We want to build a four-axis delta picking robot: it moves a gripper in three directions and turns it. It's for packers who take wrapped food and small boxes off a belt and set them straight into cartons. They have dry, indoor halls and don't wash the machines down. We'd sell about 200 a year as a mid-priced machine, so cost matters, but not ahead of uptime.

It has to carry 3 kg including the gripper, over an 800 mm circle and at least 200 mm of height. In the middle of the circle, with 300 mm moves, I want 200 light picks a minute all shift, bursts of 240, and 100 a minute with the full 3 kg. It should come back to within 0.05 mm and 0.1 degree, and turn the gripper at least half a turn each way. Motor power is 3.4 kW at 220 V. The drives and controls sit in a separate cabinet that someone else is doing; the cables must unplug at the robot.

It hangs from our standard frame: three pads 120 degrees apart, each with two M16 bolts 60 mm apart, all on a 600 mm circle. There's 250 mm of room above the pads' mounting face, and the top of the working height can be at most 850 mm below that face. Keep it under 70 kg so that a small hoist will do. Grippers bolt to an ISO 9409-1-31.5-4-M5 face. If power fails, the arms must hold. A crash shouldn't cost the customer a gearbox, and the gripper must stay attached to the machine.

## Design

**What the picking asks**

- At 240 picks a minute a 300 mm move takes 0.125 s and peaks at 2 × 0.3 / 0.125 = 4.8 m/s. At 200 a minute it accelerates at 4 × 0.3 / 0.15² = 53 m/s², about 5 g.
- I size the structure for 3 kg at 5 g, about 150 N at the tool, and for the drives' full torque.
- I lay out 240 mm of working height, to leave room over the 200 asked.

**Design decisions**

1. **Keep the turning motor off the platform.** A 400 W motor with its reducer weighs 2.0 kg. On the platform it would more than double the roughly 1.2 kg there, add 100 N at 5 g, and flex its cables with every pick. I stand it on the base and drive the tool through a telescopic shaft with two universal joints. No cable then crosses a moving joint.

2. **Arms of 280 mm, rods of 700 mm.** The shoulders stand 145 mm from the centre and the platform's balls 60 mm.
   - With the top of the work 732 mm under the mounting face, the far lower rim at 200 mm depth is 902 mm from a shoulder. Arm and rod give 980.
   - Rods of 600 mm give 880 and don't reach. With the work 60 mm higher they would, but stretched to 97 %, against 92 % with the long rods, and the full 240 mm would take 885 mm and stay out of reach.
   - Over the full 240 mm the arms swing from 29° above level to 94° below. Soft limits at 32° and 96.5° leave about 3° each way.

3. **Shoulder drives: 1 kW servos on 25:1 planetary reducers.**
   - 3.2 Nm × 25 = 80 Nm, or 75 after losses. Peak is held to 200 Nm.
   - Speed is 3000 / 25 = 120 rpm, or 720°/s. In mid-circle an elbow moves at 0.67 of the platform's speed: 4.8 × 0.67 / 0.28 = 11.5 rad/s, or 660°/s.
   - I estimate 83 Nm rms at 240 picks a minute, so that rate is for bursts. At 200 it falls to 83 × (200/240)² = 58 Nm.
   - Each shoulder motor has a spring-applied brake. The reducer's own bearings carry the arm.

4. **Cast brackets under a flat plate.** The base plate is 20 mm 6061, 22 at the pads. Each drive sits in an A356 casting, 110 mm wide, screwed and dowelled underneath. Milling it from a block of about 245 × 217 × 110 mm would start at 15.8 kg for a piece of about 5 kg. At 600 a year a sand-casting pattern pays.

5. **Light arms that survive their stops.** The arms are milled from 7075, 40 mm wide, with 35 mm deep pockets over a 5 mm web. Seven M6 screws hold 7 × 15 kN × 0.12 × 25 mm = 315 Nm by friction, against 200 peak. Two 8 mm dowels back them for the blow of a stop. One polyurethane block on a 20 mm pin stops two lugs on the hub, so both ends of travel share one part.

6. **Open ball joints held by springs.** At the rim a rod leans asin(400/700) = 35° sideways. Ordinary rod ends lean far less. A 20 mm steel ball in an open acetal cup allows 44°.
   - Two springs at each end of a rod pair pull 2 × 3.1 N/mm × 25 mm = 155 N and take up the play.
   - In a crash the cups are meant to come off the balls before the reducers suffer.
   - At peak torque I estimate 1,320 N in a rod. The stud's 11 mm neck then sees 1,320 × 13.5 / 131 = 136 MPa, about a tenth of the yield strength of hardened 420 stainless.
   - The rods are 16 × 13 mm carbon tube, 66 g each; aluminium would weigh 114 g.

7. **A shaft that gives way.** In work the distance between the universal joints runs from 585 to 917 mm and the tilt reaches 34°; the joints allow 45°.
   - If all three arms run up to their stops, the platform rises 90 mm, to 495 mm between joints.
   - One long slide can't cover that. Even 200 mm of working height asks for 386 mm of stroke, and yokes, nut, guide and buffer leave less than 380.
   - So a 13 mm ball spline does the work, with 340 mm out and 15 in. Beyond that a middle tube slips through two tolerance rings at 1.2 to 1.5 kN. A lift at full speed brings an estimated 82 J: 82 / 1,200 = 68 mm, of 78 available.
   - If the rods come off, the same shaft catches the platform.

8. **Turning torque.** 1.27 Nm × 5 gives 6 Nm rated, and the motor could peak at 18; the spline is good for 28. The tolerance rings hold only 1,200 N × 10 mm = 12 Nm; past that their key's play adds 0.3°. At 34° of tilt the upper joint can pass on 1 / cos 34° = 1.21 times the drive's torque, so the drive's peak is held to 9 Nm, below 12 / 1.21 = 9.9. The joints are phased so that the tool turns evenly. The spline's nut and key are bedded in retaining compound, because loose fits there would show at the tool.

9. **Leads and covers.** Two connectors stand on the plate, one for power and one for encoders. One base has pins and the other sockets, so a hood on the wrong base doesn't latch. Leads drop onto three trays, run round the fourth drive's skirt and pass a rubber grommet into each motor cover. The covers are closed, to keep crumbs out.

**Making it, for 200 robots a year**

- Sand cast, then milled: brackets. Pilot, seat, bolt circle and stop hole share one set-up on a rotary table.
- Routed or milled from plate: base plate, arms, hub flanges, platform, stop blocks.
- Turned: studs, rod sockets, spindle, shaft sleeves, middle tube, adaptor ring, washers and guide. Balls and necks are induction hardened and the balls ground.
- Moulded: ABS covers and top housing, with draft and a straight pull; acetal cups and rollers, 2,400 and 4,800 a year.
- Cut from sheet: trays, grommets, gaskets.
- Bought: servos, reducers, universal joints, spline, matched bearings, carbon tubes, connectors, tolerance rings.

**Assembly and service**

1. Fit stop pins and grommets to the brackets, dowel and bolt these under the plate, and add the lifting eyes.
2. Lower the fourth drive in from above, with its universal joint on.
3. Fit connectors and leads, then lift the trays up under them.
4. Build the shaft, bonding its sleeves in a jig that phases the joints; pin it to the upper joint.
5. Fit reducers, stop blocks and arms, then motors, plugs and covers.
6. Pin on the platform, set the rods on their balls and hook in the springs.
7. Set the zeros with gauge pins.

Rods come off by hand, and a worn cup is pushed out with an M5 screw. With the circlip out and the head warmed, spline, nut and guide draw out together.

**Check against the brief**

The model below still lacks three changes: arm springs, a trip for the drives and a route for the gripper's hose. All must be in place before release.

- 800 mm circle, 200 mm height: met, with 240 mm. At the worst rim the slide has 8 mm left.
- 3 kg: structure sized for it; to be tested.
- 200 a minute, bursts of 240, 100 with 3 kg: to be tested. The speed sum leaves out the lifts, and radial moves at the rim will be slower. With 660 of 720°/s already used, axis speeds over the whole path, lifts included, must be worked out first.
- 0.05 mm: missed in places toward the rim, elsewhere to be tested. The shoulder reducers' 2 arcmin are 0.16 mm at an elbow, so it relies on the load keeping the gears on one flank. At the bottom of the work, with the near arms 34° below level, the platform can push the far arm up beyond (145 + 280 × cos 34° − 60) / 2 = 159 mm from the centre, and where that cancels the arm's weight the gears float. A spring must pull each arm down harder than this; its size and its load on motor and brake are to be worked out.
- 0.1°: to be tested; I estimate 0.13° of total play, or 0.065° each way.
- Half a turn each way: met, with a full turn.
- 3.4 kW, 220 V: met, 3 × 1 kW + 0.4 kW.
- Unplugging cables: met, with two lever-locked connectors on the plate.
- Frame bolts: met, three pairs of 18 mm holes, 60 mm apart on a 600 mm circle.
- Gripper face: met, four M5 threads on 31.5 mm, a 20 mm recess and a 5 mm dowel hole.
- 250 mm above the mounting face: met, 202. Work top within 850 mm: met, 732.
- Under 70 kg: 60 estimated; to be weighed.
- Arms hold without power: brakes fitted, holding to be tested. The tool's turn has no brake.
- Crash: missed if the drives run away (see the weak spots), otherwise to be tested. The platform stays on the shaft, but can hang 113 mm below the working height, so the belt may stop it first.
- Uptime: not shown; service lives of cups, springs and shaft are to be worked out.
- Cost: not costed; parts and moulds must be priced before release. The top housing's mould has only 200 parts a year to repay it.

Weak spots, all still open:

- The dry, unsealed cups wear fastest with heavy loads at the rim. An endurance run must set when to change them.
- The closed covers limit continuous heat. The motors' temperature at 58 Nm rms is to be worked out, and the covers changed if it is too high.
- The stop blocks need a drop test.
- Drives running away at full torque would use up the slip, and one arm driven fully down with the others high would overtilt the joints. Only the controller prevents either, so a trip apart from it must take the torque off all drives and drop the brakes when an arm strays from its command or the platform heads out of the work cylinder. At 4.8 m/s the 585 − 400 = 185 mm from the upper rim to 45° of tilt last 39 ms, about as long as a brake takes to close, so how early it must act is to be worked out.
- The gripper's hose has no route on the robot. One must be added, once the buyer has said what the gripper needs.

design.py (build123d, millimetres) builds the pieces and their assembly, and ends with product, the parts list, where each made piece names the folder of its shop programs. Its other words: bodies: what moves as one, the first standing still; joins: how the copies of a body hold; joints: a tree, each at 0 in the pose drawn; after: joints that move first; holds_by: the pair that keeps a setting, or hand, or load; loops: pins that close a linkage; couples: gears, screws, belts and cables; springs: their two ends; cables: drawn only; order: each copy with the way it comes from, and how far; show: about six seconds of the product at work; stands: false if it is held, hung or bolted down; mounted: what a wall, door or bench holds; yearly: how many are made in a year; spec: the ratings, loads, sizes and flows of such a product; turn: leaves its place by turning; drives: what moves each axis; tools: tool points with their payload; unit: two parts of one bought reducer or screw. Part 1 of 3:

FILE: design.py
"""Four-axis delta picking robot: 800 mm work circle, 3 kg payload, hung from three pads."""
from math import acos, asin, atan2, cos, degrees, radians, sin, sqrt, tan

from build123d import *


# Heights count from the shoulder axes. Each drive has its own directions:
# u outward along its arm, v along its shoulder axis towards its motor.

# ---- Linkage
HEADING = -22  # first arm from +x
SHOULDER_R, ARM_L, ROD_L, PLATFORM_R, ROD_GAP = 145, 280, 700, 60, 90
ARM_RISE = 8
ARM_UP, ARM_DOWN = 32, 96.5  # soft limits from level
ELBOW_U = SHOULDER_R + ARM_L * cos(radians(ARM_RISE))
ELBOW_Z = ARM_L * sin(radians(ARM_RISE))
PLATFORM_Z = ELBOW_Z - sqrt(ROD_L**2 - (ELBOW_U - PLATFORM_R) ** 2)

# ---- Threads, fits and edges
PITCH = {3: 0.5, 4: 0.7, 5: 0.8, 6: 1, 8: 1.25, 10: 1.5}
CORE = {3: 2.5, 4: 3.3, 5: 4.2, 6: 5, 8: 6.8, 10: 8.5}
CLEAR = {3: 3.4, 4: 4.5, 5: 5.5, 6: 6.6, 8: 9, 10: 11}
CAP_HEAD = {3: (5.5, 2.5), 4: (7, 3), 5: (8.5, 4), 6: (10, 5), 8: (13, 6), 10: (16, 8)}  # across, key
BUTTON_HEAD = {3: (5.2, 1.65, 2), 4: (7.6, 2.2, 2.5), 8: (14, 4.4, 5)}  # across, high, key
LEAD, EDGE = 0.5, 0.3  # lead-in chamfers
SLIP, EASY, PRESS, BOND = 0.03, 0.15, 0.02, 0.2  # on the diameter

# ---- Base plate
PLATE_Z, PLATE_T, PAD_T, PAD_STEP_R = 118, 20, 22, 268
PLATE_EDGE_V, PAD_END_R, PAD_ANGLE, PLATE_CORNER = 40, 324, 18, 20
MOUNT_PCD, MOUNT_GAP, MOUNT_D = 600, 60, 18  # three pairs of M16 bolts
EYE_AT = (200, 66)
BRACKET_SCREWS = [(u, v) for u in (125, 220) for v in (60, 134)]
BRACKET_DOWELS = [(145, 97), (205, 97)]
BRACKET_CBORE, BRACKET_CBORE_DEPTH, DOWEL_D, DOWEL_L = 17.5, 11, 8, 20
EARTH_AT = (80, 22)  # beside the third arm
PLATE_TOP = PLATE_Z + PLATE_T

# ---- Drive bracket: x outward and y up from the shoulder axis, z from its rear face
BRACKET_FRONT_V, BRACKET_REAR_V = 42, 152
BRACKET_W = BRACKET_REAR_V - BRACKET_FRONT_V
BRACKET_OUT, BRACKET_IN = 104, -95
BRACKET_FLANK, BRACKET_CHIN, BRACKET_JAW = (100, 10), (85, -74), (43, -88)
BRACKET_KEEL, BRACKET_WAIST = (-1, -99), (BRACKET_IN, -8)
BRACKET_ROOM = [(93, 88, 12), (90, 10, 60), (82, -42, 20), (48, -76, 20), (0, -88, 16), (-81, -9, 16), (-81, 88, 12)]
BRACKET_DRAFT, ROOM_DRAFT, ROOM_DEPTH, ROOM_FILLET = 1, 1.5, 80, 4
SEAT_Z, SEAT_D, RECESS_D, RECESS_DEPTH = 82, 119, 120, 12
# One polyurethane block on a hardened pin stops the arm both ways; it is 35 thick towards the upper stop and 43 towards the lower.
# At full speed with 3 kg an arm brings 55 J to the upper stop: 13 mm of squeeze, 9 kN, 560 Nm. To the lower it brings 84 J: 18 mm, 10 kN,
# 600 Nm, and 120 MPa in the pin's seat (145 with the 137 J of its widest pose; the casting yields at 165).
# The rotor's share of that torque, 190 Nm at most, passes the reducer's face; the rest passes the two arm dowels.
STOP_R, STOP_ANGLE, STOP_D, STOP_L, STOP_DEPTH, STOP_PRESS = 80, 62, 20, 45, 26, 0.04
BUFFER_T, BUFFER_INNER_R, BUFFER_REACH, BUFFER_CORNER, BUFFER_GRIP = 20, 46, (78, 72), 3, 0.5
BUFFER_BACK = [(50, PLATE_Z, 3), (2, PLATE_Z, 3), (2, 82, 10)]  # lies against the base plate and clear of the tray
STOP_BEYOND = 1  # degrees from a soft limit until a lug touches the block
ZERO_DOWN, ZERO_R, ZERO_D, ZERO_DEPTH = 30, 68, 6, 10  # so far under level, a gauge pin passes through the lug into the bracket and masters the axis
DUCT_X, FIN_T, LEDGE_Y, LEDGE_T, FIN_FILLET = -141, 8, 83, 8, 2  # a fin with a stiffening ledge backs the cover's duct
NOTCH_X, NOTCH_W, NOTCH_H, GROMMET_T, LEAD_GRIP = -112, 28, 34, 5, 0.4  # for the grommet in the fin
DUCT_LEADS = [(6.5, 26, 91), (4, 30, 101), (5.5, 36, 109)]  # diameter, u and height of the power, brake and encoder leads
BATTERY_AT, BATTERY_PITCH, CELL_D, CELL_L, CELL_Z = (-62, 102), 38, 14.5, 25.2, 9  # 1/2 AA cell

# ---- Shoulder reducer and servo
RED_PILOT, RED_FLANGE, RED_FLANGE_T, RED_PCD, RED_SCREWS = 90, 118, 8, 109, 8
RED_OUT_D, RED_OUT_Z, RED_OUT_PCD, RED_OUT_SCREWS, RED_L, RED_RATIO = 63, 30, 50, 7, 100, 25  # output flange ISO 9409-1-50-7-M6
SERVO = dict(size=80, pilot=70, pcd=90, screw=6, shaft=19, reach=35, length=105, plug=(0, -65), hub=40, clamp=(-14, 12))
SERVO_FLANGE_T, BRAKE_L, ENCODER_L, SOCKET_H, PLUG_H = 8, 35, 24, 6, 13
SLIT_W, CLAMP_SEAT, CLAMP_CBORE = 1.5, 5, 8  # the reducers' clamp hubs
PLUG_NOSES = {"Power": (12, 10), "Brake": (14, 7), "Encoder": (11, 11)}  # none goes into another's socket

# ---- Upper arm: x towards the elbow, z along the shoulder axis
ARM_W, HUB_R, TIP_R, ARM_BORE = 40, 43, 12, 30
ARM_BACK = [(128, 47), (276, 21)]
ARM_BELLY = [(262, 2), (145, -6)]
HUB_TANGENTS = (97, 287)  # where back and belly leave the hub
POCKET_R, POCKET_DEPTH = 4.2, 35
ARM_POCKETS = [[(28, 37), (42, 8), (62, 39.5)], [(35, -24), (72, -13), (41, -10)],
               [(53, 2), (84, -1.5), (73, 32.5)], [(84, 40), (96.5, -0.5), (118, 39)],
               [(108.5, -4.5), (149, 3), (130, 35)], [(143.5, 37.5), (161.5, 6.5), (190, 31.5)],
               [(181, 7.5), (220, 10), (206, 29)], [(225, 25.5), (235, 10.5), (255, 18)]]  # centres of the corners
ARM_CBORE, ARM_CBORE_DEPTH = 11, 20
HUB_T, HUB_D, HUB_RIM, HUB_SPIGOT_H, HUB_RECESS, HUB_BORE = 24, 84, 80, 5, 4, 20  # spigot
LUG_R, LUG_W, LUG_T, LUG_ANGLE = 74, 20, 16, 212
LUG_ANGLES = (-14, LUG_ANGLE)
STOP_TOUCH = (LUG_ANGLES[0] + ARM_UP + STOP_BEYOND, LUG_ANGLE - ARM_DOWN - STOP_BEYOND)  # where the lugs stand as they meet the block
HUB_DOWEL_D, HUB_DOWEL_L = 6, 32
ARM_DOWEL_PCD, ARM_DOWEL_ANGLE = 68, 112.5  # two dowels between hub flange and arm bear 1000 Nm

# ---- Ball joints and forearms
# 3 kg at 5 g load a rod with 230 N in the middle of the work cylinder and 920 N at its lower rim; the drives' peak torque gives 1320 N there.
# A stud then bears 20 and 33 Nm. Set to 25 Nm (14 kN), its collar lifts at 44 Nm, and its hardened neck sees 80 and 140 MPa.
BALL_D, BALL_FLAT, STUD_NECK, NECK_BLEND = 20, 4, 11, 4
STUD_REACH = (ROD_GAP - ARM_W) / 2
STUD_COLLAR, COLLAR_L, CONE_L, STUD_FLATS, COLLAR_RIM = 16, 7, 4.5, 13, 2.5  # the flats end over a rim that bears all round
STUD_PILOT, STUD_PILOT_L, PILOT_FILLET, STUD_RELIEF, RELIEF_L = 11, 3.5, 0.5, 8.4, 2
STUD_THREAD, STUD_PITCH, STUD_L = 10, 1, 18.5  # M10 x 1
HEAD_D, SLEEVE_D, SOCKET_L, TUBE_SEAT_Z, SOCKET_FACE, HEAD_BLEND = 29, 21, 65, 40, 3, 15
# The cup reaches 3 past the ball's centre, so a rod's force meets its wall and not its lip: 14 MPa at 390 N, 37 at 920 N and 57 at 1320 N.
CUP_D, CUP_PLAY = 24, 0.1
SCOOP_Z, SCOOP_R = 14, 10
BARB, BARB_Z, BARB_L = 0.3, 1.4, 1.2  # a ring round the cup that clicks into the socket
ROD_D, ROD_BORE = 16, 13
PIN_Z, PIN_D, PIN_L = 33, 5, 47.2
VENT_D = 3  # lets the tube's air out through the pin's hole while the sockets are bonded
ROLLER_D, ROLLER_L, ROLLER_ROOT, ROLLER_GROOVE, ROLLER_BORE = 14, 10.4, 7.4, 4.4, (5.3, 5.5)
ROLLER_Y, ROLLER_NECK_D, ROLLER_NECK = 18, 9, 2  # the middle of a roller from the rod's axis; its neck keeps the coils 1 mm off the socket
# The groove's root is a slot that holds the hook square to the pin. So each hook is a link that pivots on the pin, and the spring
# bends only ahead of the roller: its pull turns a rod back that has rolled through the 3 degrees of play.
ROLLER_SLOT, ROLLER_SLOT_D = 1.9, 11
# The hooks are long, so that the coils clear the rollers' flanges.
SPRING_WIRE, SPRING_D, SPRING_COILS, SPRING_FREE = 1.8, 13, 21, 74  # two pull 155 N on each ball, 135 along the cup at 30 degrees of lean
SPRING_L = ROD_GAP + ROLLER_ROOT + SPRING_WIRE  # between the hooks, which are bent to the root of the rollers' grooves

# ---- Platform and tool spindle: z from the plane of the balls
PLATFORM_TOP, PLATFORM_BOTTOM, LOBE_BOTTOM, LOBE_END, PLATFORM_HUB_R = 8, -22, -8, 68, 30
PLATFORM_SLOPE, PLATFORM_FILLET, LOBE_EDGE, PLATFORM_LIP_D = 30, 8, 5, 33
# A matched pair of 71904, back to back in an N7 seat: their preload is ground in, and the locknut clamps the inner rings solid.
# Retaining compound keeps the outer rings on their shoulder when the platform is warm; the retaining ring backs it.
BEARING_BORE, BEARING_D, BEARING_W, BEARING_Z, INNER_RING_D = 20, 37, 9, -19.5, 26
CLIP_GROOVE_D, CLIP_T = 39, 1.5  # DIN 472 37
SPACER_D, SPACER_L, NUT_D, NUT_T = 25, 2.5, 32, 6  # DIN 981 KM4, turned by a four-peg socket
FLANGE_Z, FLANGE_D, FLANGE_T = -32, 58, 7.5
TOOL_PCD, TOOL_RECESS_D, TOOL_RECESS, TOOL_DOWEL = 31.5, 20, 4, 5  # holes and recess of ISO 9409-1-31.5-4-M5
TOOL_ZERO_R, TOOL_ZERO_D, TOOL_ZERO_DEPTH = 24, 4, 6  # a gauge pin through the flange into the platform masters axis 4
BEARINGS_TOP = BEARING_Z + 2 * BEARING_W
HANG_HEIGHT = -PLATFORM_Z - FLANGE_Z  # shoulder axes over the tool flange

# ---- Central shaft
SHAFT_TURN = 45
UPPER_CROSS_Z, LOWER_CROSS = 68, 43  # the upper joint is as high as the tilted shaft clears lugs and brackets
YOKE_D, YOKE_L, STUB_D, STUB_L, STUB_FILLET, JOINT_ANGLE = 32, 34, 16, 16, 1, 45  # DIN 808 16 x 32 x 68
YOKE_THROAT = YOKE_L - STUB_L
YOKE_FLATS, YOKE_FLAT_Z, YOKE_GAP, EAR_R, EAR_FILLET, NEEDLE_CUP_D = 31, 12, 21, 7.5, 4, 11
TRUNNION_D, CROSS_T, CROSS_L = 7, 10, 28
YOKE_PIN_D, YOKE_PIN_L = 4, 30  # a spiral pin takes each yoke's torque and pull without play
SHAFT_D, SHAFT_BORE = 28, 25
UPPER_SLEEVE_D, UPPER_SLEEVE_Z, UPPER_SLEEVE_L = 34, -64, 55
SHROUD_BORE, SHROUD_DEPTH, SPIGOT_L = 30.4, 51, 50  # the sleeve takes in the middle tube's head and is bonded inside the carbon tube
LOWER_SLEEVE_D, LOWER_NECK_D, LOWER_NECK_L, LOWER_SLEEVE_L, LOWER_FLOOR, LOWER_CHAMFER = 32, 24, 3, 32, 5, 2.5
TIP_WELL_D = 16  # room for the guide's screw when the shaft is shut
# The shaft has three members. In work the ball spline slides in its nut, in the head of the middle tube.
SPLINE_D, SPLINE_L, SPLINE_BORE, SPLINE_NUT_D, SPLINE_NUT_L = 13, 430, 7, 24, 36
MIDDLE_Z, MIDDLE_L, MIDDLE_D, MIDDLE_BORE, MIDDLE_HEAD_D, MIDDLE_HEAD_L = 13, 408, 20, 16, 30, 50
NUT_SINK, NUT_CLIP_GROOVE_D, NUT_CLIP_T = 3.5, 25.2, 1.2  # the nut is bonded in its seat, between a shoulder and a circlip DIN 472 24
KEY_W, KEY_L, NUT_KEY_FLOOR, NUT_KEYWAY_TOP, NUT_KEYWAY_L, RUN_OUT_L = 3, 20, 10.2, 13.3, 32, 3  # DIN 6885 A 3 x 3 x 20
SLIDE_BUFFER_D, SLIDE_BUFFER_L = 28, 6  # a polyurethane ring on the spline, under its yoke
CATCH_ROOM_D, CATCH_D, CATCH_BORE, CATCH_L = 22.2, 21, 14, 6  # another under the nut
WASHER_D, WASHER_BORE, WASHER_T = 22, 13.3, 1.5  # between that ring and the guide; neither guide nor screw head passes it
TIP_D, TIP_L, TIP_SCREW, TIP_SCREW_L, GUIDE_D, GUIDE_L = 10, 6, 8, 16, 15.7, 5.9  # the guide's screw seats on the spline's tip
TIP_VENT = 3  # the tubes breathe through that screw and the spline's bore
# Beyond either end of that slide the middle tube slips through two tolerance rings in the upper sleeve, at 1.2 to 1.5 kN, and a key keeps its phase.
RING_GROOVE_D, RING_W, RING_Z, RING_STRIP, RING_WAVES, RING_BITE = 21.5, 8, (2, 40), 0.3, 16, 0.1  # under the sleeve's shoulder
SLIP_PLAY, SLIP_KEY_FLOOR, SLIP_KEYWAY_W, SLIP_OUT = 0.2, 9.2, 3.05, 220
SNAP_GROOVE_D, SNAP_D, SNAP_T = 19.2, 22.7, 1.2  # a snap ring SW 20 ends the slip outward
LOWER_CROSS_Z = PLATFORM_Z + LOWER_CROSS
SPLINE_TOP = UPPER_CROSS_Z - YOKE_THROAT
NUT_SEAT = NUT_SINK + SPLINE_NUT_L
CATCH_FLOOR = NUT_SEAT + CATCH_L + WASHER_T
SHAFT_TOP = UPPER_SLEEVE_Z - UPPER_SLEEVE_L
SHAFT_BOTTOM = LOWER_CROSS_Z + YOKE_L + LOWER_NECK_L + LOWER_FLOOR
TIP_Z, SLIDE_BUFFER_Z = SPLINE_TOP - SPLINE_L, UPPER_CROSS_Z - YOKE_L - SLIDE_BUFFER_L
SLIP_KEY_Z, SNAP_Z = SHAFT_TOP - SPIGOT_L / 2, SHAFT_TOP - SPIGOT_L - SLIP_OUT
SLIDE_IN, SLIDE_OUT = SLIDE_BUFFER_Z - MIDDLE_Z, MIDDLE_Z - CATCH_FLOOR - TIP_Z - GUIDE_L
SLIP_IN = MIDDLE_Z - MIDDLE_HEAD_L - UPPER_SLEEVE_Z + SHROUD_DEPTH

# ---- Fourth drive; x points into the rib of the top housing
RIB_HEADING = 300
SERVO4 = dict(size=60, pilot=50, pcd=70, screw=5, shaft=14, reach=30, length=96, plug=(-10, -40), hub=36, clamp=(-11.5, 12))
RED4_SIZE, RED4_PILOT, RED4_PCD, RED4_REACH, RED4_L, RED4_RATIO = 52, 50, 60, 32, 74, 5
RED4_Z = UPPER_CROSS_Z + YOKE_THROAT + RED4_REACH
ADAPTOR_D, ADAPTOR_BORE, ADAPTOR_FLOOR, ADAPTOR_FLANGE_D, ADAPTOR_FLANGE_T = 84, 74, 8, 132, 10
ADAPTOR_PCD, ADAPTOR_SCREWS, ADAPTOR_CBORE, ADAPTOR_CBORE_DEPTH = 104, 6, 10, 5.5
WAY_R, WAY_W, WAY_L, FOURTH_LEAD_D = 51, 10, 32, 5.5  # slot for the fourth motor's leads

# ---- Covers
WALL, FOOT_FILLET, GASKET_T = 3, 1, 1.5
BOSS_D, GASKET_GAP, GASKET_HOLE = 6.8, 1, 7  # a boss under each screw sets the squeeze of the foam at a third
COVER_L, COVER_CHAMFER, COVER_EDGE = 207, 10, 4
COVER_FLANGE = [(104, 135, 4), (103, 50, 200), (98, -5, 200), (85, -74, 4), (43, -88, 150), (-1, -99, 6),
                (-95, -8, 6), (-95, 14, 6), (DUCT_X, 66, 10), (DUCT_X, 135, 4)]
COVER_RIM = [(99, 104, 14), (86, -42, 8), (6, -91, 10), (-5, -91, 10), (-83, -16, 10),
             (-84, 16, 10), (-133, 70, 12), (-133, 132, 25), (-50, 132, 10), (-19, 104, 10)]
COVER_END = [(83, 94, 16), (69, -39, 26), (7, -78, 16), (-13, -78, 16), (-76, -17, 16),
             (-79, 20, 10), (-127, 72, 16), (-127, 127, 25), (-55, 127, 10), (-24, 98, 10)]
COVER_PLATE_SCREWS = [(91, 126), (-134, 128)]
COVER_BRACKET_SCREWS = [(70, -69), (-88.5, 0)]
HOUSING_H, HOUSING_FOOT_D, HOUSING_TOP_D, HOUSING_EDGE, HOUSING_PCD = 193, 100, 93, 6, 116
RIB_FOOT, RIB_TOP, RIB_CORNER, RIB_DROP = (61, 54), (57, 47), 10, 3  # reach and width
TRAY_T, TRAY_BEND, TRAY_GAP, TRAY_U, TRAY_HOLE_D = 1.5, 1.5, 1, 130, ADAPTOR_D + 1
TRAY_SCREWS, STANDOFF_L = [(120, -55), (62, 32)], 35

# ---- Connectors, size 10B
CONNECTOR_AT = [(-20, 97), (-20, -97)]  # power and encoders, in the second drive's directions
CONNECTOR_L, CONNECTOR_W, CONNECTOR_H, HOOD_H = 73, 43, 28, 53
HOOD_PAD, HOOD_PAD_Z, HOOD_PAD_T, PEG_HEAD_D = (30, 18, 3), 36, 1.5, 8  # the raised field on each side of a hood
CONNECTOR_HOLES, CONNECTOR_CUTOUT, INSERT_Z = (83, 32), (65, 35, 6), 12
# The power base carries pins and the encoder base sockets: a hood on the wrong base stands 12 mm proud and doesn't latch.
INSERT_L, INSERT_W, INSERT_H, INSERT_KEY, SHROUD_T = 51, 27, 12, 6, 2

ON_TOP = (Align.CENTER, Align.CENTER, Align.MIN)
BELOW = (Align.CENTER, Align.CENTER, Align.MAX)
FLIP = Rot(0, 180, 0)
THIRDS = [Rot(0, 0, 120 * k) for k in range(3)]


def polar(r, angle):
    return r * cos(radians(angle)), r * sin(radians(angle))


def circle_of(pcd, count, start=0):
    return [polar(pcd / 2, start + 360 * k / count) for k in range(count)]


def turned_by(angle, x, y, *rest):
    a = radians(angle)
    return (x * cos(a) - y * sin(a), x * sin(a) + y * cos(a), *rest)


def thrice(points):
    return [turned_by(120 * k, *p) for k in range(3) for p in points]


def outline(corners):
    """A polygon of (x, y) or (x, y, corner radius)."""
    with BuildSketch() as sketch:
        Polygon(*[c[:2] for c in corners], align=None)
        for c in corners:
            if len(c) > 2 and c[2] > 0:
                fillet(sketch.vertices().sort_by_distance(c[:2])[0], c[2])
    return sketch.sketch


def inset(corners, by):
    """The clockwise outline of (x, y, radius), moved inward."""
    moved = []
    for a, b, c in zip(corners[-1:] + corners, corners, corners[1:] + corners[:1]):
        p, q = (Vector(b[:2]) - Vector(a[:2])).normalized(), (Vector(c[:2]) - Vector(b[:2])).normalized()
        shift = Vector(p.Y + q.Y, -p.X - q.X) * (by / (1 + p.dot(q)))
        moved.append((b[0] + shift.X, b[1] + shift.Y, b[2] - by if p.cross(q).Z < 0 else b[2] + by))
    return moved


def revolve_profile(profile, mode=Mode.ADD):
    """Turns (radius, z) corners about Z."""
    revolve(Plane.XZ * outline(profile), Axis.Z, mode=mode)


def disc(d, z0, z1, mode=Mode.ADD):
    with Locations((0, 0, min(z0, z1))):
        Cylinder(d / 2, abs(z1 - z0), align=ON_TOP, mode=mode)


def hole(d, depth, lead=0):
    """A hole down from each current location, with a lead-in."""
    Cylinder(d / 2, depth, align=BELOW, mode=Mode.SUBTRACT)
    if lead:
        Cone(d / 2, d / 2 + lead, lead, align=BELOW, mode=Mode.SUBTRACT)


def drill_depth(size, depth):
    return depth + 3 * PITCH[size]


def tapped(size, depth):
    hole(size, depth)
    hole(CORE[size], drill_depth(size, depth))


def on(z, points, below=False):
    return Locations(*[Pos(x, y, z) * (FLIP if below else Pos()) for x, y in points])


def key_plan(width, length, floor, z):
    return Plane((0, floor, z), x_dir=(0, 0, 1), z_dir=(0, 1, 0)) * slot(length, width)


def pin_hole(z):
    """Across a yoke or its stub, along X."""
    with Locations((0, 0, z)):
        Cylinder(YOKE_PIN_D / 2, 2 * YOKE_D, rotation=(0, 90, 0), mode=Mode.SUBTRACT)


def clamp_hole(hub_d, y, z):
    """For an M4 screw that comes from +X and draws a slit hub shut."""
    with Locations(Pos(hub_d / 2, y, z) * Rot(0, 90, 0)):
        hole(CLAMP_CBORE, hub_d / 2 - CLAMP_SEAT)
        hole(CLEAR[4], hub_d / 2)
        hole(4, hub_d)


def slot(length, width, angle=0):
    with BuildSketch() as sketch:
        SlotOverall(length, width, rotation=angle)
    return sketch.sketch


def rounded_box(length, width, radius):
    with BuildSketch() as sketch:
        RectangleRounded(length, width, radius)
    return sketch.sketch


def hexagon(across):
    with BuildSketch() as sketch:
        RegularPolygon(across / 2, 6, major_radius=False)
    return sketch.sketch


# ================================================================ Base

def pad_end_u(v):
    return (PAD_END_R - v * sin(radians(PAD_ANGLE))) / cos(radians(PAD_ANGLE))


PLATE_NOOK_U = (BRACKET_REAR_V + PLATE_EDGE_V * sin(radians(30))) / cos(radians(30))
PLATE_OUTLINE = thrice([(PLATE_NOOK_U, PLATE_EDGE_V, PLATE_CORNER), (pad_end_u(PLATE_EDGE_V), PLATE_EDGE_V, PLATE_CORNER),
                        (pad_end_u(BRACKET_REAR_V), BRACKET_REAR_V, PLATE_CORNER)])
MOUNT_HOLES = thrice([turned_by(PAD_ANGLE, sqrt(MOUNT_PCD**2 - MOUNT_GAP**2) / 2, s * MOUNT_GAP / 2) for s in (-1, 1)])
CONNECTOR_SCREWS = [turned_by(120, u + a * CONNECTOR_HOLES[0] / 2, v + b * CONNECTOR_HOLES[1] / 2)
                    for u, v in CONNECTOR_AT for a in (-1, 1) for b in (-1, 1)]
ADAPTOR_HOLES = circle_of(ADAPTOR_PCD, ADAPTOR_SCREWS, 30)
EDGE_HOLES = [t * Pos(SHOULDER_R + x, BRACKET_REAR_V, y - PLATE_Z) * Rot(-90, 0, 0) for t in THIRDS for x, y in COVER_PLATE_SCREWS]
EARTH_HOLE = turned_by(240, *EARTH_AT)
SMALL_THREAD, DOWEL_DEPTH = 11, 12  # depths of the M4 and M5 holes and of the dowel holes


def plate_openings():
    """The connectors' cut-outs and the slot for the fourth motor's leads."""
    cutouts = [THIRDS[1] * Pos(u, v) * rounded_box(*CONNECTOR_CUTOUT) for u, v in CONNECTOR_AT]
    return cutouts + [Rot(0, 0, RIB_HEADING) * Pos(WAY_R, 0) * slot(WAY_L, WAY_W, 90)]


def make_base_plate():
    with BuildPart() as plate:
        extrude(outline(PLATE_OUTLINE), PAD_T)
        disc(2 * PAD_STEP_R, PLATE_T, PAD_T, Mode.SUBTRACT)
        for opening in plate_openings():
            extrude(opening, PLATE_T, mode=Mode.SUBTRACT)
        with on(PAD_T, MOUNT_HOLES):
            hole(MOUNT_D, PAD_T)
        with Locations((0, 0, PLATE_T)):
            hole(ADAPTOR_D, PLATE_T, LEAD)
        with on(PLATE_T, thrice(BRACKET_SCREWS)):
            hole(CLEAR[10], PLATE_T)
            hole(BRACKET_CBORE, BRACKET_CBORE_DEPTH)
        with on(0, thrice(BRACKET_DOWELS), below=True):
            hole(DOWEL_D + SLIP, PLATE_T, LEAD)
        with on(PLATE_T, thrice([EYE_AT])):
            hole(10, PLATE_T)
        with on(PLATE_T, CONNECTOR_SCREWS):
            tapped(4, SMALL_THREAD)
        with on(PLATE_T, ADAPTOR_HOLES):
            hole(5, PLATE_T)
        with on(0, thrice(TRAY_SCREWS), below=True):
            tapped(4, SMALL_THREAD)
        with on(0, [EARTH_HOLE], below=True):
            tapped(5, SMALL_THREAD)
        with Locations(*EDGE_HOLES):
            tapped(4, SMALL_THREAD)
    return plate.part


def bracket_outline(top):
    with BuildSketch() as sketch:
        with BuildLine():
            Polyline((BRACKET_OUT, top), (BRACKET_IN, top), BRACKET_WAIST, BRACKET_KEEL)
            ThreePointArc(BRACKET_KEEL, BRACKET_JAW, BRACKET_CHIN)
            ThreePointArc(BRACKET_CHIN, BRACKET_FLANK, (BRACKET_OUT, top))
        make_face()
    return sketch.sketch


def ledge_section(x, root):
    """The ledge's edge runs at 30 degrees, along the tray of the next arm."""
    z = FIN_T - 1 + (x - DUCT_X - 0.5) / tan(radians(30))
    top, bottom = LEDGE_Y - z * tan(radians(BRACKET_DRAFT)), LEDGE_Y - LEDGE_T + z * tan(radians(BRACKET_DRAFT))
    return Pos(0, 0, z) * outline([(x, bottom), (root, bottom), (root, top), (x, top)])


def bracket_body(stock=0):
    """The shield-shaped outside of the casting, with machining stock on its front and top."""
    top, root = PLATE_Z + 2.5 + stock, BRACKET_IN + 7  # the draft takes 2 of the top
    with BuildPart() as body:
        extrude(bracket_outline(top), BRACKET_W + stock, taper=BRACKET_DRAFT)
        extrude(outline([(root, 6), (root, top), (DUCT_X, top), COVER_FLANGE[8]]), FIN_T, taper=BRACKET_DRAFT)
        loft([ledge_section(x, root) for x in (DUCT_X + 0.5, root - 2)], ruled=True)
        fillet(body.edges().filter_by(lambda e: e.length > 20 and e.is_interior), FIN_FILLET)
    return body.part


def bracket_room():
    with BuildPart() as room:
        extrude(outline(BRACKET_ROOM[::-1]), ROOM_DEPTH, taper=ROOM_DRAFT)
        fillet(room.faces().sort_by(Axis.Z)[-1].edges(), ROOM_FILLET)
    return room.part


RED_HOLES = circle_of(RED_PCD, RED_SCREWS, 22.5)
STOP_HOLE, ZERO_HOLE = polar(STOP_R, STOP_ANGLE), polar(ZERO_R, LUG_ANGLE - ZERO_DOWN)
BATTERY_HOLES = [(BATTERY_AT[0] + s * BATTERY_PITCH / 2, BATTERY_AT[1]) for s in (-1, 1)]
BRACKET_THREAD, BATTERY_THREAD = 19, 8


def on_bracket_top(points):
    return [Pos(u - SHOULDER_R, PLATE_Z, BRACKET_REAR_V - v) * Rot(-90, 0, 0) for u, v in points]


def make_drive_bracket():
    with BuildPart() as bracket:
        add(bracket_body())
        add(bracket_room(), mode=Mode.SUBTRACT)
        split(bisect_by=Plane.XZ.offset(-PLATE_Z), keep=Keep.TOP)
        disc(SEAT_D, 0, SEAT_Z, Mode.SUBTRACT)
        with on(SEAT_Z, [(0, 0)], below=True):
            hole(RED_PILOT, BRACKET_W, LEAD)
        with Locations((0, 0, BRACKET_W)):
            hole(RECESS_D, RECESS_DEPTH, LEAD)
        with on(SEAT_Z, RED_HOLES, below=True):
            hole(5, BRACKET_W - RECESS_DEPTH - SEAT_Z)  # through into the recess
        with on(BRACKET_W, [STOP_HOLE]):
            hole(STOP_D - STOP_PRESS, STOP_DEPTH, LEAD)
            hole(STOP_D - 0.2, STOP_DEPTH + 2)
        with on(BRACKET_W, [ZERO_HOLE]):
            hole(ZERO_D, ZERO_DEPTH, LEAD)
            hole(ZERO_D - 0.2, ZERO_DEPTH + 2)
        with Locations((NOTCH_X, PLATE_Z, 0)):
            Box(NOTCH_W, NOTCH_H, 2 * FIN_T, align=(Align.CENTER, Align.MAX, Align.MIN), mode=Mode.SUBTRACT)
        with on(0, COVER_BRACKET_SCREWS, below=True):
            tapped(4, SMALL_THREAD)
        with on(0, BATTERY_HOLES, below=True):
            tapped(3, BATTERY_THREAD)
        with Locations(*on_bracket_top(BRACKET_SCREWS)):
            tapped(10, BRACKET_THREAD)
        with Locations(*on_bracket_top(BRACKET_DOWELS)):
            hole(DOWEL_D - PRESS, DOWEL_DEPTH, LEAD)
            hole(DOWEL_D - 0.2, DOWEL_DEPTH + 2)
    return bracket.part


def make_stop_buffer():
    """In the bracket's directions. Each end lies flat on a lug as that touches; the base plate keeps the block from turning on its pin."""
    (upper, lower), side = STOP_TOUCH, LUG_W / 2
    with BuildSketch() as sketch:
        add(outline([turned_by(upper, HUB_R / 2, side), turned_by(upper, BUFFER_REACH[0], side, BUFFER_CORNER), *BUFFER_BACK,
                     turned_by(lower, BUFFER_REACH[1], -side, BUFFER_CORNER), turned_by(lower, HUB_R / 2, -side)]))
        Circle(BUFFER_INNER_R, mode=Mode.SUBTRACT)
        fillet(sketch.vertices().sort_by_distance((0, 0))[:2], BUFFER_CORNER)
    with BuildPart() as buffer:
        extrude(sketch.sketch, BUFFER_T)
        with on(BUFFER_T, [STOP_HOLE]):
            hole(STOP_D - BUFFER_GRIP, BUFFER_T)
    return buffer.part


# ================================================================ Covers

def cover_body(by=0):
    """The faceted body of a motor cover with its chamfered end, or the room inside it."""
    mitre = by * tan(radians(22.5))
    with BuildPart() as body:
        loft([Pos(0, 0, -WALL) * outline(inset(COVER_RIM, by)), Pos(0, 0, COVER_CHAMFER + mitre - COVER_L) * outline(inset(COVER_END, by)),
              Pos(0, 0, by - COVER_L) * outline(inset(COVER_END, COVER_CHAMFER + mitre))], ruled=True)
        fillet(body.faces().sort_by(Axis.Z)[0].edges(), COVER_EDGE - by)
        if by:
            loft([Pos(0, 0, -WALL) * outline(inset(COVER_RIM, by)), outline(inset(COVER_RIM, by - 0.2))], ruled=True)
    return body.part


COVER_SCREWS = COVER_PLATE_SCREWS + COVER_BRACKET_SCREWS


def cover_outside():
    with BuildPart() as outside:
        extrude(outline(COVER_FLANGE), -WALL)
        add(cover_body())
        fillet(outside.faces().filter_by(Plane.XY).sort_by(Axis.Z)[1].inner_wires()[0].edges(), FOOT_FILLET)
    return outside.part


def make_motor_cover():
    with BuildPart() as cover:
        add(cover_outside())
        add(cover_body(WALL), mode=Mode.SUBTRACT)
        with on(GASKET_GAP, COVER_SCREWS):
            Cylinder(BOSS_D / 2, GASKET_GAP, align=BELOW)
            hole(CLEAR[4], WALL + GASKET_GAP)
    return cover.part


def make_cover_gasket():
    with BuildPart() as gasket:
        extrude(outline(COVER_FLANGE), GASKET_T)
        extrude(outline(inset(COVER_RIM, WALL)), GASKET_T, mode=Mode.SUBTRACT)
        with on(GASKET_T, COVER_SCREWS):
            hole(GASKET_HOLE, GASKET_T)
    return gasket.part


def rib_section(reach, width, by):
    return Pos(reach / 2, 0) * rounded_box(reach - 2 * by, width - 2 * by, RIB_CORNER - by)


def housing_body(by=0):
    """The top housing's cone and its cable rib, or the room inside them."""
    with BuildPart() as rib:
        loft([rib_section(*RIB_FOOT, by), Pos(0, 0, HOUSING_H - RIB_DROP - by) * rib_section(*RIB_TOP, by)], ruled=True)
        fillet(rib.faces().sort_by(Axis.Z)[-1].edges(), RIB_CORNER - 1 - by)
    with BuildPart() as body:
        revolve_profile([(0, 0), (HOUSING_FOOT_D / 2 - by, 0), (HOUSING_TOP_D / 2 - by, HOUSING_H - by, HOUSING_EDGE - by), (0, HOUSING_H - by)])
        add(rib.part)
    return body.part


HOUSING_HOLES = circle_of(HOUSING_PCD, 4, 45)


def housing_outside():
    with BuildPart() as outside:
        disc(ADAPTOR_FLANGE_D, 0, WALL)  # foot
        add(housing_body())
        fillet(outside.faces().filter_by(Plane.XY).sort_by(Axis.Z)[1].inner_wires()[0].edges(), FOOT_FILLET)
    return outside.part


def make_top_housing():
    with BuildPart() as housing:
        add(housing_outside())
        add(housing_body(WALL), mode=Mode.SUBTRACT)
        with on(-GASKET_GAP, HOUSING_HOLES, below=True):
            Cylinder(BOSS_D / 2, GASKET_GAP, align=BELOW)
            hole(CLEAR[4], WALL + GASKET_GAP)
    return housing.part


def make_housing_gasket():
    with BuildPart() as gasket:
        disc(ADAPTOR_FLANGE_D, 0, GASKET_T)
        disc(HOUSING_FOOT_D - 2 * WALL, 0, GASKET_T, Mode.SUBTRACT)
        extrude(rib_section(*RIB_FOOT, WALL), GASKET_T, mode=Mode.SUBTRACT)
        with on(GASKET_T, HOUSING_HOLES):
            hole(GASKET_HOLE, GASKET_T)
    return gasket.part


def make_duct_grommet():
    """Closes the notch in a bracket's fin and grips the three leads of its motor."""
    with BuildPart() as grommet:
        Box(NOTCH_W, NOTCH_H, GROMMET_T, align=(Align.CENTER, Align.MAX, Align.MIN))
        for d, u, level in DUCT_LEADS:
            with Locations((u - SHOULDER_R - NOTCH_X, level - PLATE_Z, GROMMET_T)):
                hole(d - LEAD_GRIP, GROMMET_T)
    return grommet.part


def make_slot_grommet():
    with BuildPart() as grommet:
        extrude(slot(WAY_L, WAY_W, 90), GROMMET_T)
        with on(GROMMET_T, [(0, s * SERVO4["plug"][0]) for s in (-1, 1)]):
            hole(FOURTH_LEAD_D - LEAD_GRIP, GROMMET_T)
    return grommet.part


TRAY_Z = PLATE_Z - STANDOFF_L - TRAY_T
WALL_FOLD, WALL_H = TRAY_U - TRAY_BEND - TRAY_T, PLATE_Z - TRAY_GAP - TRAY_Z
BRACKET_CORNER = (SHOULDER_R + BRACKET_IN, BRACKET_FRONT_V)
LEDGE_V = turned_by(-120, SHOULDER_R + DUCT_X, BRACKET_REAR_V - FIN_T)[1]  # the edge of the neighbouring bracket's ledge
LEDGE_ROOT = turned_by(-120, BRACKET_CORNER[0], BRACKET_REAR_V - FIN_T - (BRACKET_IN - DUCT_X) / tan(radians(30)))
WALL_FROM, WALL_TO = LEDGE_V + TRAY_GAP, BRACKET_FRONT_V - TRAY_GAP


def tray_floor():
    room = [(0, 0), BRACKET_CORNER, (WALL_FOLD + TRAY_GAP, BRACKET_FRONT_V), (WALL_FOLD + TRAY_GAP, LEDGE_V), LEDGE_ROOT, turned_by(-120, *BRACKET_CORNER)]
    with BuildSketch() as floor:
        add(outline(inset([(*corner, 0) for corner in room], TRAY_GAP)[::-1]))
        Circle(TRAY_HOLE_D / 2, mode=Mode.SUBTRACT)
        with Locations(*TRAY_SCREWS):
            Circle(CLEAR[4] / 2, mode=Mode.SUBTRACT)
    return floor.sketch


def make_cable_tray():
    """One of three that are lifted up under the leads and close their duct round the adaptor's skirt.
    For service it slides away over its arm, once its two screws are out and the stop buffer is pulled off."""
    outer = TRAY_BEND + TRAY_T
    wall = outline([(-1, 0), (outer, 0, outer), (outer, WALL_H), (TRAY_BEND, WALL_H), (TRAY_BEND, TRAY_T, TRAY_BEND), (-1, TRAY_T)])
    with BuildPart() as tray:
        extrude(tray_floor(), TRAY_T)
        extrude(Plane((WALL_FOLD, WALL_TO, 0), x_dir=(1, 0, 0), z_dir=(0, -1, 0)) * wall, WALL_TO - WALL_FROM)
    return tray.part


# ================================================================ Upper arm

HUB_DOWEL, *HUB_SCREWS = circle_of(RED_OUT_PCD, RED_OUT_SCREWS + 1)
ARM_DOWELS = circle_of(ARM_DOWEL_PCD, 2, ARM_DOWEL_ANGLE)
LUG_ZERO = polar(ZERO_R, LUG_ANGLE)


def arm_outline():
    back, belly = (polar(HUB_R, a) for a in HUB_TANGENTS)
    nose, chin = (Vector(ARM_L, 0) + Vector(polar(TIP_R, a)) for a in (35, 220))
    with BuildSketch() as sketch:
        with BuildLine():
            ThreePointArc(back, *ARM_BACK)
            Line(ARM_BACK[1], nose)
            ThreePointArc(nose, (ARM_L, -TIP_R), chin)
            Line(chin, ARM_BELLY[0])
            ThreePointArc(*ARM_BELLY, belly)
            ThreePointArc(belly, (-HUB_R, 0), back)
        make_face()
        for corner in (ARM_BACK[1], ARM_BELLY[0]):
            fillet(sketch.vertices().sort_by_distance(corner)[0], 11)
    return sketch.sketch


def arm_pockets():
    with BuildSketch() as sketch:
        for corners in ARM_POCKETS:
            Polygon(*corners, align=None)
        offset(amount=POCKET_R)
    return sketch.sketch


def stud_seat():
    hole(STUD_PILOT, STUD_PILOT_L + 1, LEAD)
    hole(STUD_THREAD, ARM_W)


def make_upper_arm():
    with BuildPart() as arm:
        extrude(arm_outline(), ARM_W)
        extrude(Pos(0, 0, ARM_W) * arm_pockets(), -POCKET_DEPTH, mode=Mode.SUBTRACT)
        with on(ARM_W, HUB_SCREWS):
            hole(CLEAR[6], ARM_W)
            hole(ARM_CBORE, ARM_CBORE_DEPTH)
        with on(0, [(0, 0)], below=True):
            hole(ARM_BORE, ARM_W, LEAD)
        with on(0, [HUB_DOWEL], below=True):
            hole(CLEAR[HUB_DOWEL_D], ARM_W)  # clears the reducer's dowel; the arm's own two clock it
        with on(0, ARM_DOWELS, below=True):
            hole(DOWEL_D + SLIP, DOWEL_DEPTH, LEAD)
            hole(DOWEL_D - 0.2, DOWEL_DEPTH + 2)
        with Locations(Pos(ARM_L, 0, ARM_W), Pos(ARM_L, 0, 0) * FLIP):
            stud_seat()
    return arm.part


def hub_outline():
    with BuildSketch() as sketch:
        add(Rot(0, 0, LUG_ANGLE) * Circle(HUB_D / 2, mode=Mode.PRIVATE))
        for angle in LUG_ANGLES:
            with Locations(polar(LUG_R / 2, angle)):
                RectangleRounded(LUG_R, LUG_W, 4, rotation=angle)
        fillet([v for v in sketch.vertices() if abs(Vector(v).length - HUB_D / 2) < 0.01], 9)
    return sketch.sketch


def make_hub_flange():
    """Stands between reducer and arm; its two lugs meet the stop."""
    with BuildPart() as hub:
        disc(HUB_RIM, 0, HUB_RECESS)
        extrude(Pos(0, 0, HUB_RECESS) * hub_outline(), LUG_T)
        with Locations(Pos(0, 0, HUB_T) * Rot(0, 0, LUG_ANGLE)):
            Cylinder(HUB_D / 2, HUB_T - HUB_RECESS - LUG_T, align=BELOW)
        revolve_profile([(0, HUB_T), ((ARM_BORE - SLIP) / 2, HUB_T), ((ARM_BORE - SLIP) / 2, HUB_T + HUB_SPIGOT_H - LEAD),
                         ((ARM_BORE - SLIP) / 2 - LEAD, HUB_T + HUB_SPIGOT_H), (0, HUB_T + HUB_SPIGOT_H)])
        with on(0, [(0, 0)], below=True):
            hole(RED_OUT_D, HUB_RECESS, LEAD)
            hole(HUB_BORE, HUB_T + HUB_SPIGOT_H)
        with on(HUB_T, HUB_SCREWS):
            hole(CLEAR[6], HUB_T)
        with on(HUB_T, [HUB_DOWEL]):
            hole(HUB_DOWEL_D - PRESS, HUB_T, LEAD)
        with on(HUB_T, ARM_DOWELS):
            hole(DOWEL_D - PRESS, DOWEL_L / 2, LEAD)
            hole(DOWEL_D - 0.2, DOWEL_L / 2 + 2)
        with on(HUB_RECESS + LUG_T, [LUG_ZERO]):
            hole(ZERO_D, LUG_T, LEAD)
    return hub.part


# ================================================================ Forearms

BALL_TOP, NECK_Z = sqrt(BALL_D**2 - BALL_FLAT**2) / 2, -sqrt(BALL_D**2 - STUD_NECK**2) / 2
COLLAR_Z = COLLAR_L - STUD_REACH
STUD_END, PILOT_Z, PILOT_R = -STUD_REACH - STUD_L, -STUD_REACH - STUD_PILOT_L, (STUD_PILOT - SLIP) / 2
RELIEF_FILLET = (STUD_THREAD - STUD_RELIEF) / 2
STUD_SHANK = [(STUD_NECK / 2, COLLAR_Z + CONE_L, NECK_BLEND), (STUD_COLLAR / 2, COLLAR_Z), (STUD_COLLAR / 2, -STUD_REACH),
              (PILOT_R, -STUD_REACH, PILOT_FILLET), (PILOT_R, PILOT_Z + EDGE), (PILOT_R - EDGE, PILOT_Z)]
STUD_TIP = [(STUD_THREAD / 2, STUD_END + 1), (STUD_THREAD / 2 - 1, STUD_END)]


def make_ball_stud():
    with BuildPart() as stud:
        with BuildSketch(Plane.XZ):
            with BuildLine():
                ThreePointArc((BALL_FLAT / 2, BALL_TOP), (BALL_D / 2, 0), (STUD_NECK / 2, NECK_Z))
                Polyline((STUD_NECK / 2, NECK_Z), (0, NECK_Z), (0, BALL_TOP), (BALL_FLAT / 2, BALL_TOP))
            make_face()
        revolve(axis=Axis.Z)
        revolve_profile([(0, NECK_Z), (STUD_NECK / 2, NECK_Z), *STUD_SHANK, (STUD_THREAD / 2, PILOT_Z), *STUD_TIP, (0, STUD_END)])
        revolve_profile([(STUD_THREAD, PILOT_Z), (STUD_RELIEF / 2, PILOT_Z, RELIEF_FILLET), (STUD_RELIEF / 2, PILOT_Z - RELIEF_L, RELIEF_FILLET),
                         (STUD_THREAD, PILOT_Z - RELIEF_L)], Mode.SUBTRACT)
        with Locations(*[(0, s * (STUD_FLATS + STUD_COLLAR) / 2, COLLAR_RIM - STUD_REACH) for s in (-1, 1)]):
            Box(STUD_COLLAR, STUD_COLLAR, COLLAR_L + CONE_L - COLLAR_RIM, align=ON_TOP, mode=Mode.SUBTRACT)
    return stud.part


BLEND_CENTRE = (SLEEVE_D / 2 + HEAD_BLEND, sqrt((HEAD_D / 2 + HEAD_BLEND) ** 2 - (SLEEVE_D / 2 + HEAD_BLEND) ** 2))
BLEND_ON_HEAD = tuple(v * HEAD_D / (HEAD_D + 2 * HEAD_BLEND) for v in BLEND_CENTRE)
BLEND_ON_SLEEVE = (SLEEVE_D / 2, BLEND_CENTRE[1])
BARB_GROOVE_D = CUP_D + 2 * BARB + 0.2


def make_rod_socket():
    """The ball's centre is the origin; the cup opens towards +X and the tube leaves along +Z."""
    with BuildPart() as socket:
        with BuildSketch(Plane.XZ):
            with BuildLine():
                ThreePointArc((0, -HEAD_D / 2), (HEAD_D / 2, 0), BLEND_ON_HEAD)
                RadiusArc(BLEND_ON_HEAD, BLEND_ON_SLEEVE, HEAD_BLEND)
                Polyline(BLEND_ON_SLEEVE, (SLEEVE_D / 2, SOCKET_L - LEAD), (SLEEVE_D / 2 - LEAD, SOCKET_L), (0, SOCKET_L), (0, -HEAD_D / 2))
            make_face()
        revolve(axis=Axis.Z)
        scoop = [(SOCKET_FACE, -HEAD_D), (HEAD_D, -HEAD_D), (HEAD_D, SCOOP_Z + SCOOP_R), (SOCKET_FACE, SCOOP_Z + SCOOP_R, SCOOP_R)]
        extrude(Plane.XZ * outline(scoop), HEAD_D, both=True, mode=Mode.SUBTRACT)
        with Locations(Pos(SOCKET_FACE, 0, 0) * Rot(0, 90, 0)):
            hole(CUP_D, EDGE, EDGE)
            hole(5, HEAD_D)  # an M5 screw pushes a worn cup out
        revolve(Rot(0, 90, 0) * (Plane.XZ * cup_outside(CUP_D)), Axis.X, mode=Mode.SUBTRACT)
        with Locations(Pos(BARB_Z, 0, 0) * Rot(0, 90, 0)):
            hole(BARB_GROOVE_D, BARB_L)
        with Locations((0, 0, SOCKET_L)):
            hole(ROD_D + BOND, SOCKET_L - TUBE_SEAT_Z, LEAD)
            hole(VENT_D, SOCKET_L - PIN_Z)
        with Locations(Pos(0, SLEEVE_D, PIN_Z) * Rot(-90, 0, 0)):
            hole(PIN_D, 2 * SLEEVE_D)
    return socket.part


def cup_outside(d):
    """Half the section of a cup's back: a short land, then a half ball."""
    with BuildSketch() as sketch:
        with BuildLine():
            RadiusArc((d / 2, 0), (0, -d / 2), d / 2)
            Polyline((0, -d / 2), (0, SOCKET_FACE), (d / 2, SOCKET_FACE), (d / 2, 0))
        make_face()
    return sketch.sketch


def cup_body():
    r = CUP_D / 2
    with BuildPart() as body:
        revolve(Plane.XZ * cup_outside(CUP_D), Axis.Z)
        revolve_profile([(0, BARB_Z), (r + BARB, BARB_Z), (r + BARB, BARB_Z - 0.2), (r, BARB_Z - BARB_L), (0, BARB_Z - BARB_L)])
    return body.part


def make_socket_cup():
    """A half ball with a straight mouth: only the springs keep it on its stud, so a rod comes off by hand or in a crash."""
    with BuildPart() as cup:
        add(cup_body())
        Sphere((BALL_D + CUP_PLAY) / 2, arc_size2=0, align=(Align.CENTER, Align.CENTER, Align.MAX), mode=Mode.SUBTRACT)
        with Locations((0, 0, SOCKET_FACE)):
            hole(BALL_D + CUP_PLAY, SOCKET_FACE, LEAD)
    return cup.part


PIN_THREAD = 7


def make_anchor_pin():
    r, end = PIN_D / 2 + PRESS / 2, PIN_L / 2
    with BuildPart() as pin:
        revolve_profile([(0, -end), (r - 0.3, -end), (r, 0.3 - end), (r, end - 0.3), (r - 0.3, end), (0, end)])
        with Locations(Pos(0, 0, end), Pos(0, 0, -end) * FLIP):
            tapped(3, PIN_THREAD)
    return pin.part

ROLLER_FOOT = -ROLLER_L / 2 - ROLLER_NECK


def make_anchor_roller():
    half = [(ROLLER_ROOT / 2, ROLLER_SLOT / 2, 0.5), (ROLLER_SLOT_D / 2, ROLLER_SLOT / 2, 0.5), (ROLLER_D / 2, ROLLER_GROOVE / 2, 0.8), (ROLLER_D / 2, ROLLER_L / 2, 1.2)]
    neck = [(ROLLER_BORE[1] / 2, ROLLER_FOOT), (ROLLER_NECK_D / 2, ROLLER_FOOT), (ROLLER_NECK_D / 2, -ROLLER_L / 2, 0.5)]
    with BuildPart() as roller:
        revolve_profile([*neck, *[(r, -z, edge) for r, z, edge in half[::-1]], *half, (ROLLER_BORE[0] / 2, ROLLER_L / 2)])
    return roller.part


def make_forearm_spring():
    with BuildPart() as spring:
        disc(SPRING_D, 0, SPRING_L)
        disc(SPRING_D - 2 * SPRING_WIRE, 0, SPRING_L, Mode.SUBTRACT)
    return spring.part


def make_tube(d, bore, length):
    with BuildPart() as tube:
        disc(d, 0, length)
        disc(bore, 0, length, Mode.SUBTRACT)
        chamfer(tube.edges().filter_by(GeomType.CIRCLE), EDGE)
    return tube.part


# ================================================================ Platform

SLOPE_R = PLATFORM_HUB_R - 1 + (LOBE_BOTTOM - PLATFORM_BOTTOM) / tan(radians(PLATFORM_SLOPE))
STUD_SEATS = [t * Pos(PLATFORM_R, s * ARM_W / 2, 0) * Rot(-90 * s, 0, 0) for t in THIRDS for s in (1, -1)]
PLATFORM_ZERO, SPINDLE_ZERO = (TOOL_ZERO_R, 0), polar(TOOL_ZERO_R, HEADING - SHAFT_TURN)


def platform_outline():
    with BuildSketch() as sketch:
        Circle(PLATFORM_HUB_R)
        with PolarLocations(LOBE_END / 2, 3):
            Rectangle(LOBE_END, ARM_W)
        fillet([v for v in sketch.vertices() if abs(Vector(v).length - PLATFORM_HUB_R) < 0.01], PLATFORM_FILLET)
    return sketch.sketch


def lobe_corners():
    """What the rounding takes off the end of a lobe."""
    with BuildSketch(Plane.XZ) as sketch:
        with Locations((LOBE_END, (PLATFORM_TOP + LOBE_BOTTOM) / 2)):
            Rectangle(2 * LOBE_EDGE, PLATFORM_TOP - LOBE_BOTTOM)
        with Locations((LOBE_END / 2, (PLATFORM_TOP + LOBE_BOTTOM) / 2)):
            RectangleRounded(LOBE_END, PLATFORM_TOP - LOBE_BOTTOM, LOBE_EDGE, mode=Mode.SUBTRACT)
    return sketch.sketch


def make_platform():
    with BuildPart() as platform:
        extrude(Pos(0, 0, PLATFORM_BOTTOM) * platform_outline(), PLATFORM_TOP - PLATFORM_BOTTOM)
        revolve_profile([(PLATFORM_HUB_R - 1, PLATFORM_BOTTOM), (2 * LOBE_END, PLATFORM_BOTTOM), (2 * LOBE_END, LOBE_BOTTOM), (SLOPE_R, LOBE_BOTTOM)], Mode.SUBTRACT)
        for third in THIRDS:
            extrude(third * lobe_corners(), ARM_W, both=True, mode=Mode.SUBTRACT)
        with Locations((0, 0, PLATFORM_TOP)):
            hole(BEARING_D - PRESS, PLATFORM_TOP - BEARING_Z, LEAD)
            hole(PLATFORM_LIP_D, PLATFORM_TOP - PLATFORM_BOTTOM)
        disc(CLIP_GROOVE_D, BEARINGS_TOP, BEARINGS_TOP + CLIP_T + 0.1, Mode.SUBTRACT)
        with Locations(*STUD_SEATS):
            stud_seat()
        with on(PLATFORM_BOTTOM, [PLATFORM_ZERO], below=True):
            hole(TOOL_ZERO_D, TOOL_ZERO_DEPTH, EDGE)
            hole(TOOL_ZERO_D - 0.2, TOOL_ZERO_DEPTH + 2)
    return platform.part


SPINDLE_NUT_Z = BEARINGS_TOP + SPACER_L
SPINDLE_STUB_Z = LOWER_CROSS - YOKE_L
SPINDLE_TOP = SPINDLE_STUB_Z + STUB_L
SPINDLE_RELIEF = (18.4, SPINDLE_NUT_Z - 2.25, SPINDLE_NUT_Z - 0.25)  # diameter, from, to
STUB_R = (STUB_D - PRESS) / 2
TOOL_HOLES, TOOL_DOWEL_AT = circle_of(TOOL_PCD, 4, 45), (TOOL_PCD / 2, 0)
SPINDLE_PROFILE = [(STUB_R - LEAD, SPINDLE_TOP), (STUB_R, SPINDLE_TOP - LEAD), (STUB_R, SPINDLE_STUB_Z, STUB_FILLET),
                   (BEARING_BORE / 2 - 0.6, SPINDLE_STUB_Z), (BEARING_BORE / 2, SPINDLE_STUB_Z - 0.6), (BEARING_BORE / 2, BEARING_Z),
                   (SPACER_D / 2, BEARING_Z), (SPACER_D / 2, FLANGE_Z + FLANGE_T), (FLANGE_D / 2 - LEAD, FLANGE_Z + FLANGE_T),
                   (FLANGE_D / 2, FLANGE_Z + FLANGE_T - LEAD), (FLANGE_D / 2, FLANGE_Z + LEAD), (FLANGE_D / 2 - LEAD, FLANGE_Z)]


def make_tool_spindle():
    relief_d, relief_from, relief_to = SPINDLE_RELIEF
    with BuildPart() as spindle:
        revolve_profile([(0, SPINDLE_TOP), *SPINDLE_PROFILE, (0, FLANGE_Z)])
        revolve_profile([(relief_d / 2, relief_from), (BEARING_D, relief_from), (BEARING_D, relief_to), (relief_d / 2, relief_to)], Mode.SUBTRACT)
        pin_hole(SPINDLE_TOP - STUB_L / 2)
        with on(FLANGE_Z, [(0, 0)], below=True):
            hole(TOOL_RECESS_D, TOOL_RECESS, LEAD)
        with on(FLANGE_Z, TOOL_HOLES, below=True):
            hole(5, FLANGE_T)
        with on(FLANGE_Z, [TOOL_DOWEL_AT], below=True):
            hole(TOOL_DOWEL, FLANGE_T, LEAD)
        with on(FLANGE_Z, [SPINDLE_ZERO], below=True):
            hole(TOOL_ZERO_D, FLANGE_T, EDGE)
    return spindle.part


def make_spindle_spacer():
    with BuildPart() as spacer:
        disc(SPACER_D, 0, SPACER_L)
        with Locations((0, 0, SPACER_L)):
            hole(BEARING_BORE + 0.1, SPACER_L, LEAD)
    return spacer.part


# ================================================================ Central shaft

YOKE_PIN_Z = YOKE_L - STUB_L / 2
EAR_FACES = [Rot(0, a, 0) * Pos(0, 0, YOKE_FLATS / 2) for a in (90, -90)]


def yoke_side():
    """An ear and the hub, seen along the ears' axis."""
    with BuildSketch() as sketch:
        with BuildLine():
            ThreePointArc((-EAR_R, 0), (0, -EAR_R), (EAR_R, 0))
            Polyline((EAR_R, 0), (EAR_R, YOKE_THROAT), (YOKE_D, YOKE_THROAT), (YOKE_D, YOKE_L), (-YOKE_D, YOKE_L),
                     (-YOKE_D, YOKE_THROAT), (-EAR_R, YOKE_THROAT), (-EAR_R, 0))
        make_face()
        fillet([sketch.vertices().sort_by_distance((s * EAR_R, YOKE_THROAT))[0] for s in (-1, 1)], EAR_FILLET)
    return sketch.sketch


def make_yoke(bore):
    """Half of a bought joint, with its two closed needle cups. The centre of the cross is the origin; the ears lie along X and the hub towards +Z."""
    with BuildPart() as yoke:
        revolve_profile([(0, -EAR_R), (YOKE_D / 2, -EAR_R), (YOKE_D / 2, YOKE_L - LEAD), (YOKE_D / 2 - LEAD, YOKE_L), (0, YOKE_L)])
        extrude(Plane.YZ * yoke_side(), YOKE_D, both=True, mode=Mode.INTERSECT)
        with Locations((0, 0, YOKE_THROAT)):
            Box(YOKE_GAP, 2 * YOKE_D, YOKE_L, align=BELOW, mode=Mode.SUBTRACT)
        with on(YOKE_FLAT_Z, [(s * (YOKE_FLATS + YOKE_D) / 2, 0) for s in (-1, 1)]):
            Box(YOKE_D, YOKE_D, YOKE_L, align=BELOW, mode=Mode.SUBTRACT)
        with Locations((0, 0, YOKE_L)):
            hole(bore, STUB_L, STUB_FILLET)
        with Locations(*EAR_FACES):
            hole(NEEDLE_CUP_D, LEAD)
            Cylinder(TRUNNION_D / 2, LEAD, align=BELOW)
        Cylinder((TRUNNION_D + SLIP) / 2, CROSS_L + SLIP, rotation=(0, 90, 0), mode=Mode.SUBTRACT)
        pin_hole(YOKE_PIN_Z)
    return yoke.part


def make_joint_cross():
    """The one-piece cross of a bought joint, with a seal at the root of each trunnion."""
    with BuildPart() as cross:
        extrude(rounded_box(CROSS_T + 4, CROSS_T + 4, 3), CROSS_T / 2, both=True)
        for lying in ((0, 90, 0), (90, 0, 0)):
            Cylinder(TRUNNION_D / 2, CROSS_L, rotation=lying)
            Cylinder(TRUNNION_D / 2 + 1, YOKE_GAP - 0.2, rotation=lying)
    return cross.part


MIDDLE_PROFILE = [(MIDDLE_D / 2 - 1, -MIDDLE_L), (MIDDLE_D / 2, 3 - MIDDLE_L), (MIDDLE_D / 2, -MIDDLE_HEAD_L, STUB_FILLET),
                  (MIDDLE_HEAD_D / 2 - LEAD, -MIDDLE_HEAD_L), (MIDDLE_HEAD_D / 2, LEAD - MIDDLE_HEAD_L), (MIDDLE_HEAD_D / 2, -EDGE), (MIDDLE_HEAD_D / 2 - EDGE, 0)]
NUT_GROOVES = [(NUT_CLIP_GROOVE_D, NUT_CLIP_T + 0.1 - NUT_SINK, -NUT_SINK), (2 * NUT_KEYWAY_TOP + 0.4, -NUT_KEYWAY_L, -NUT_KEYWAY_L - RUN_OUT_L)]  # diameter, from, to
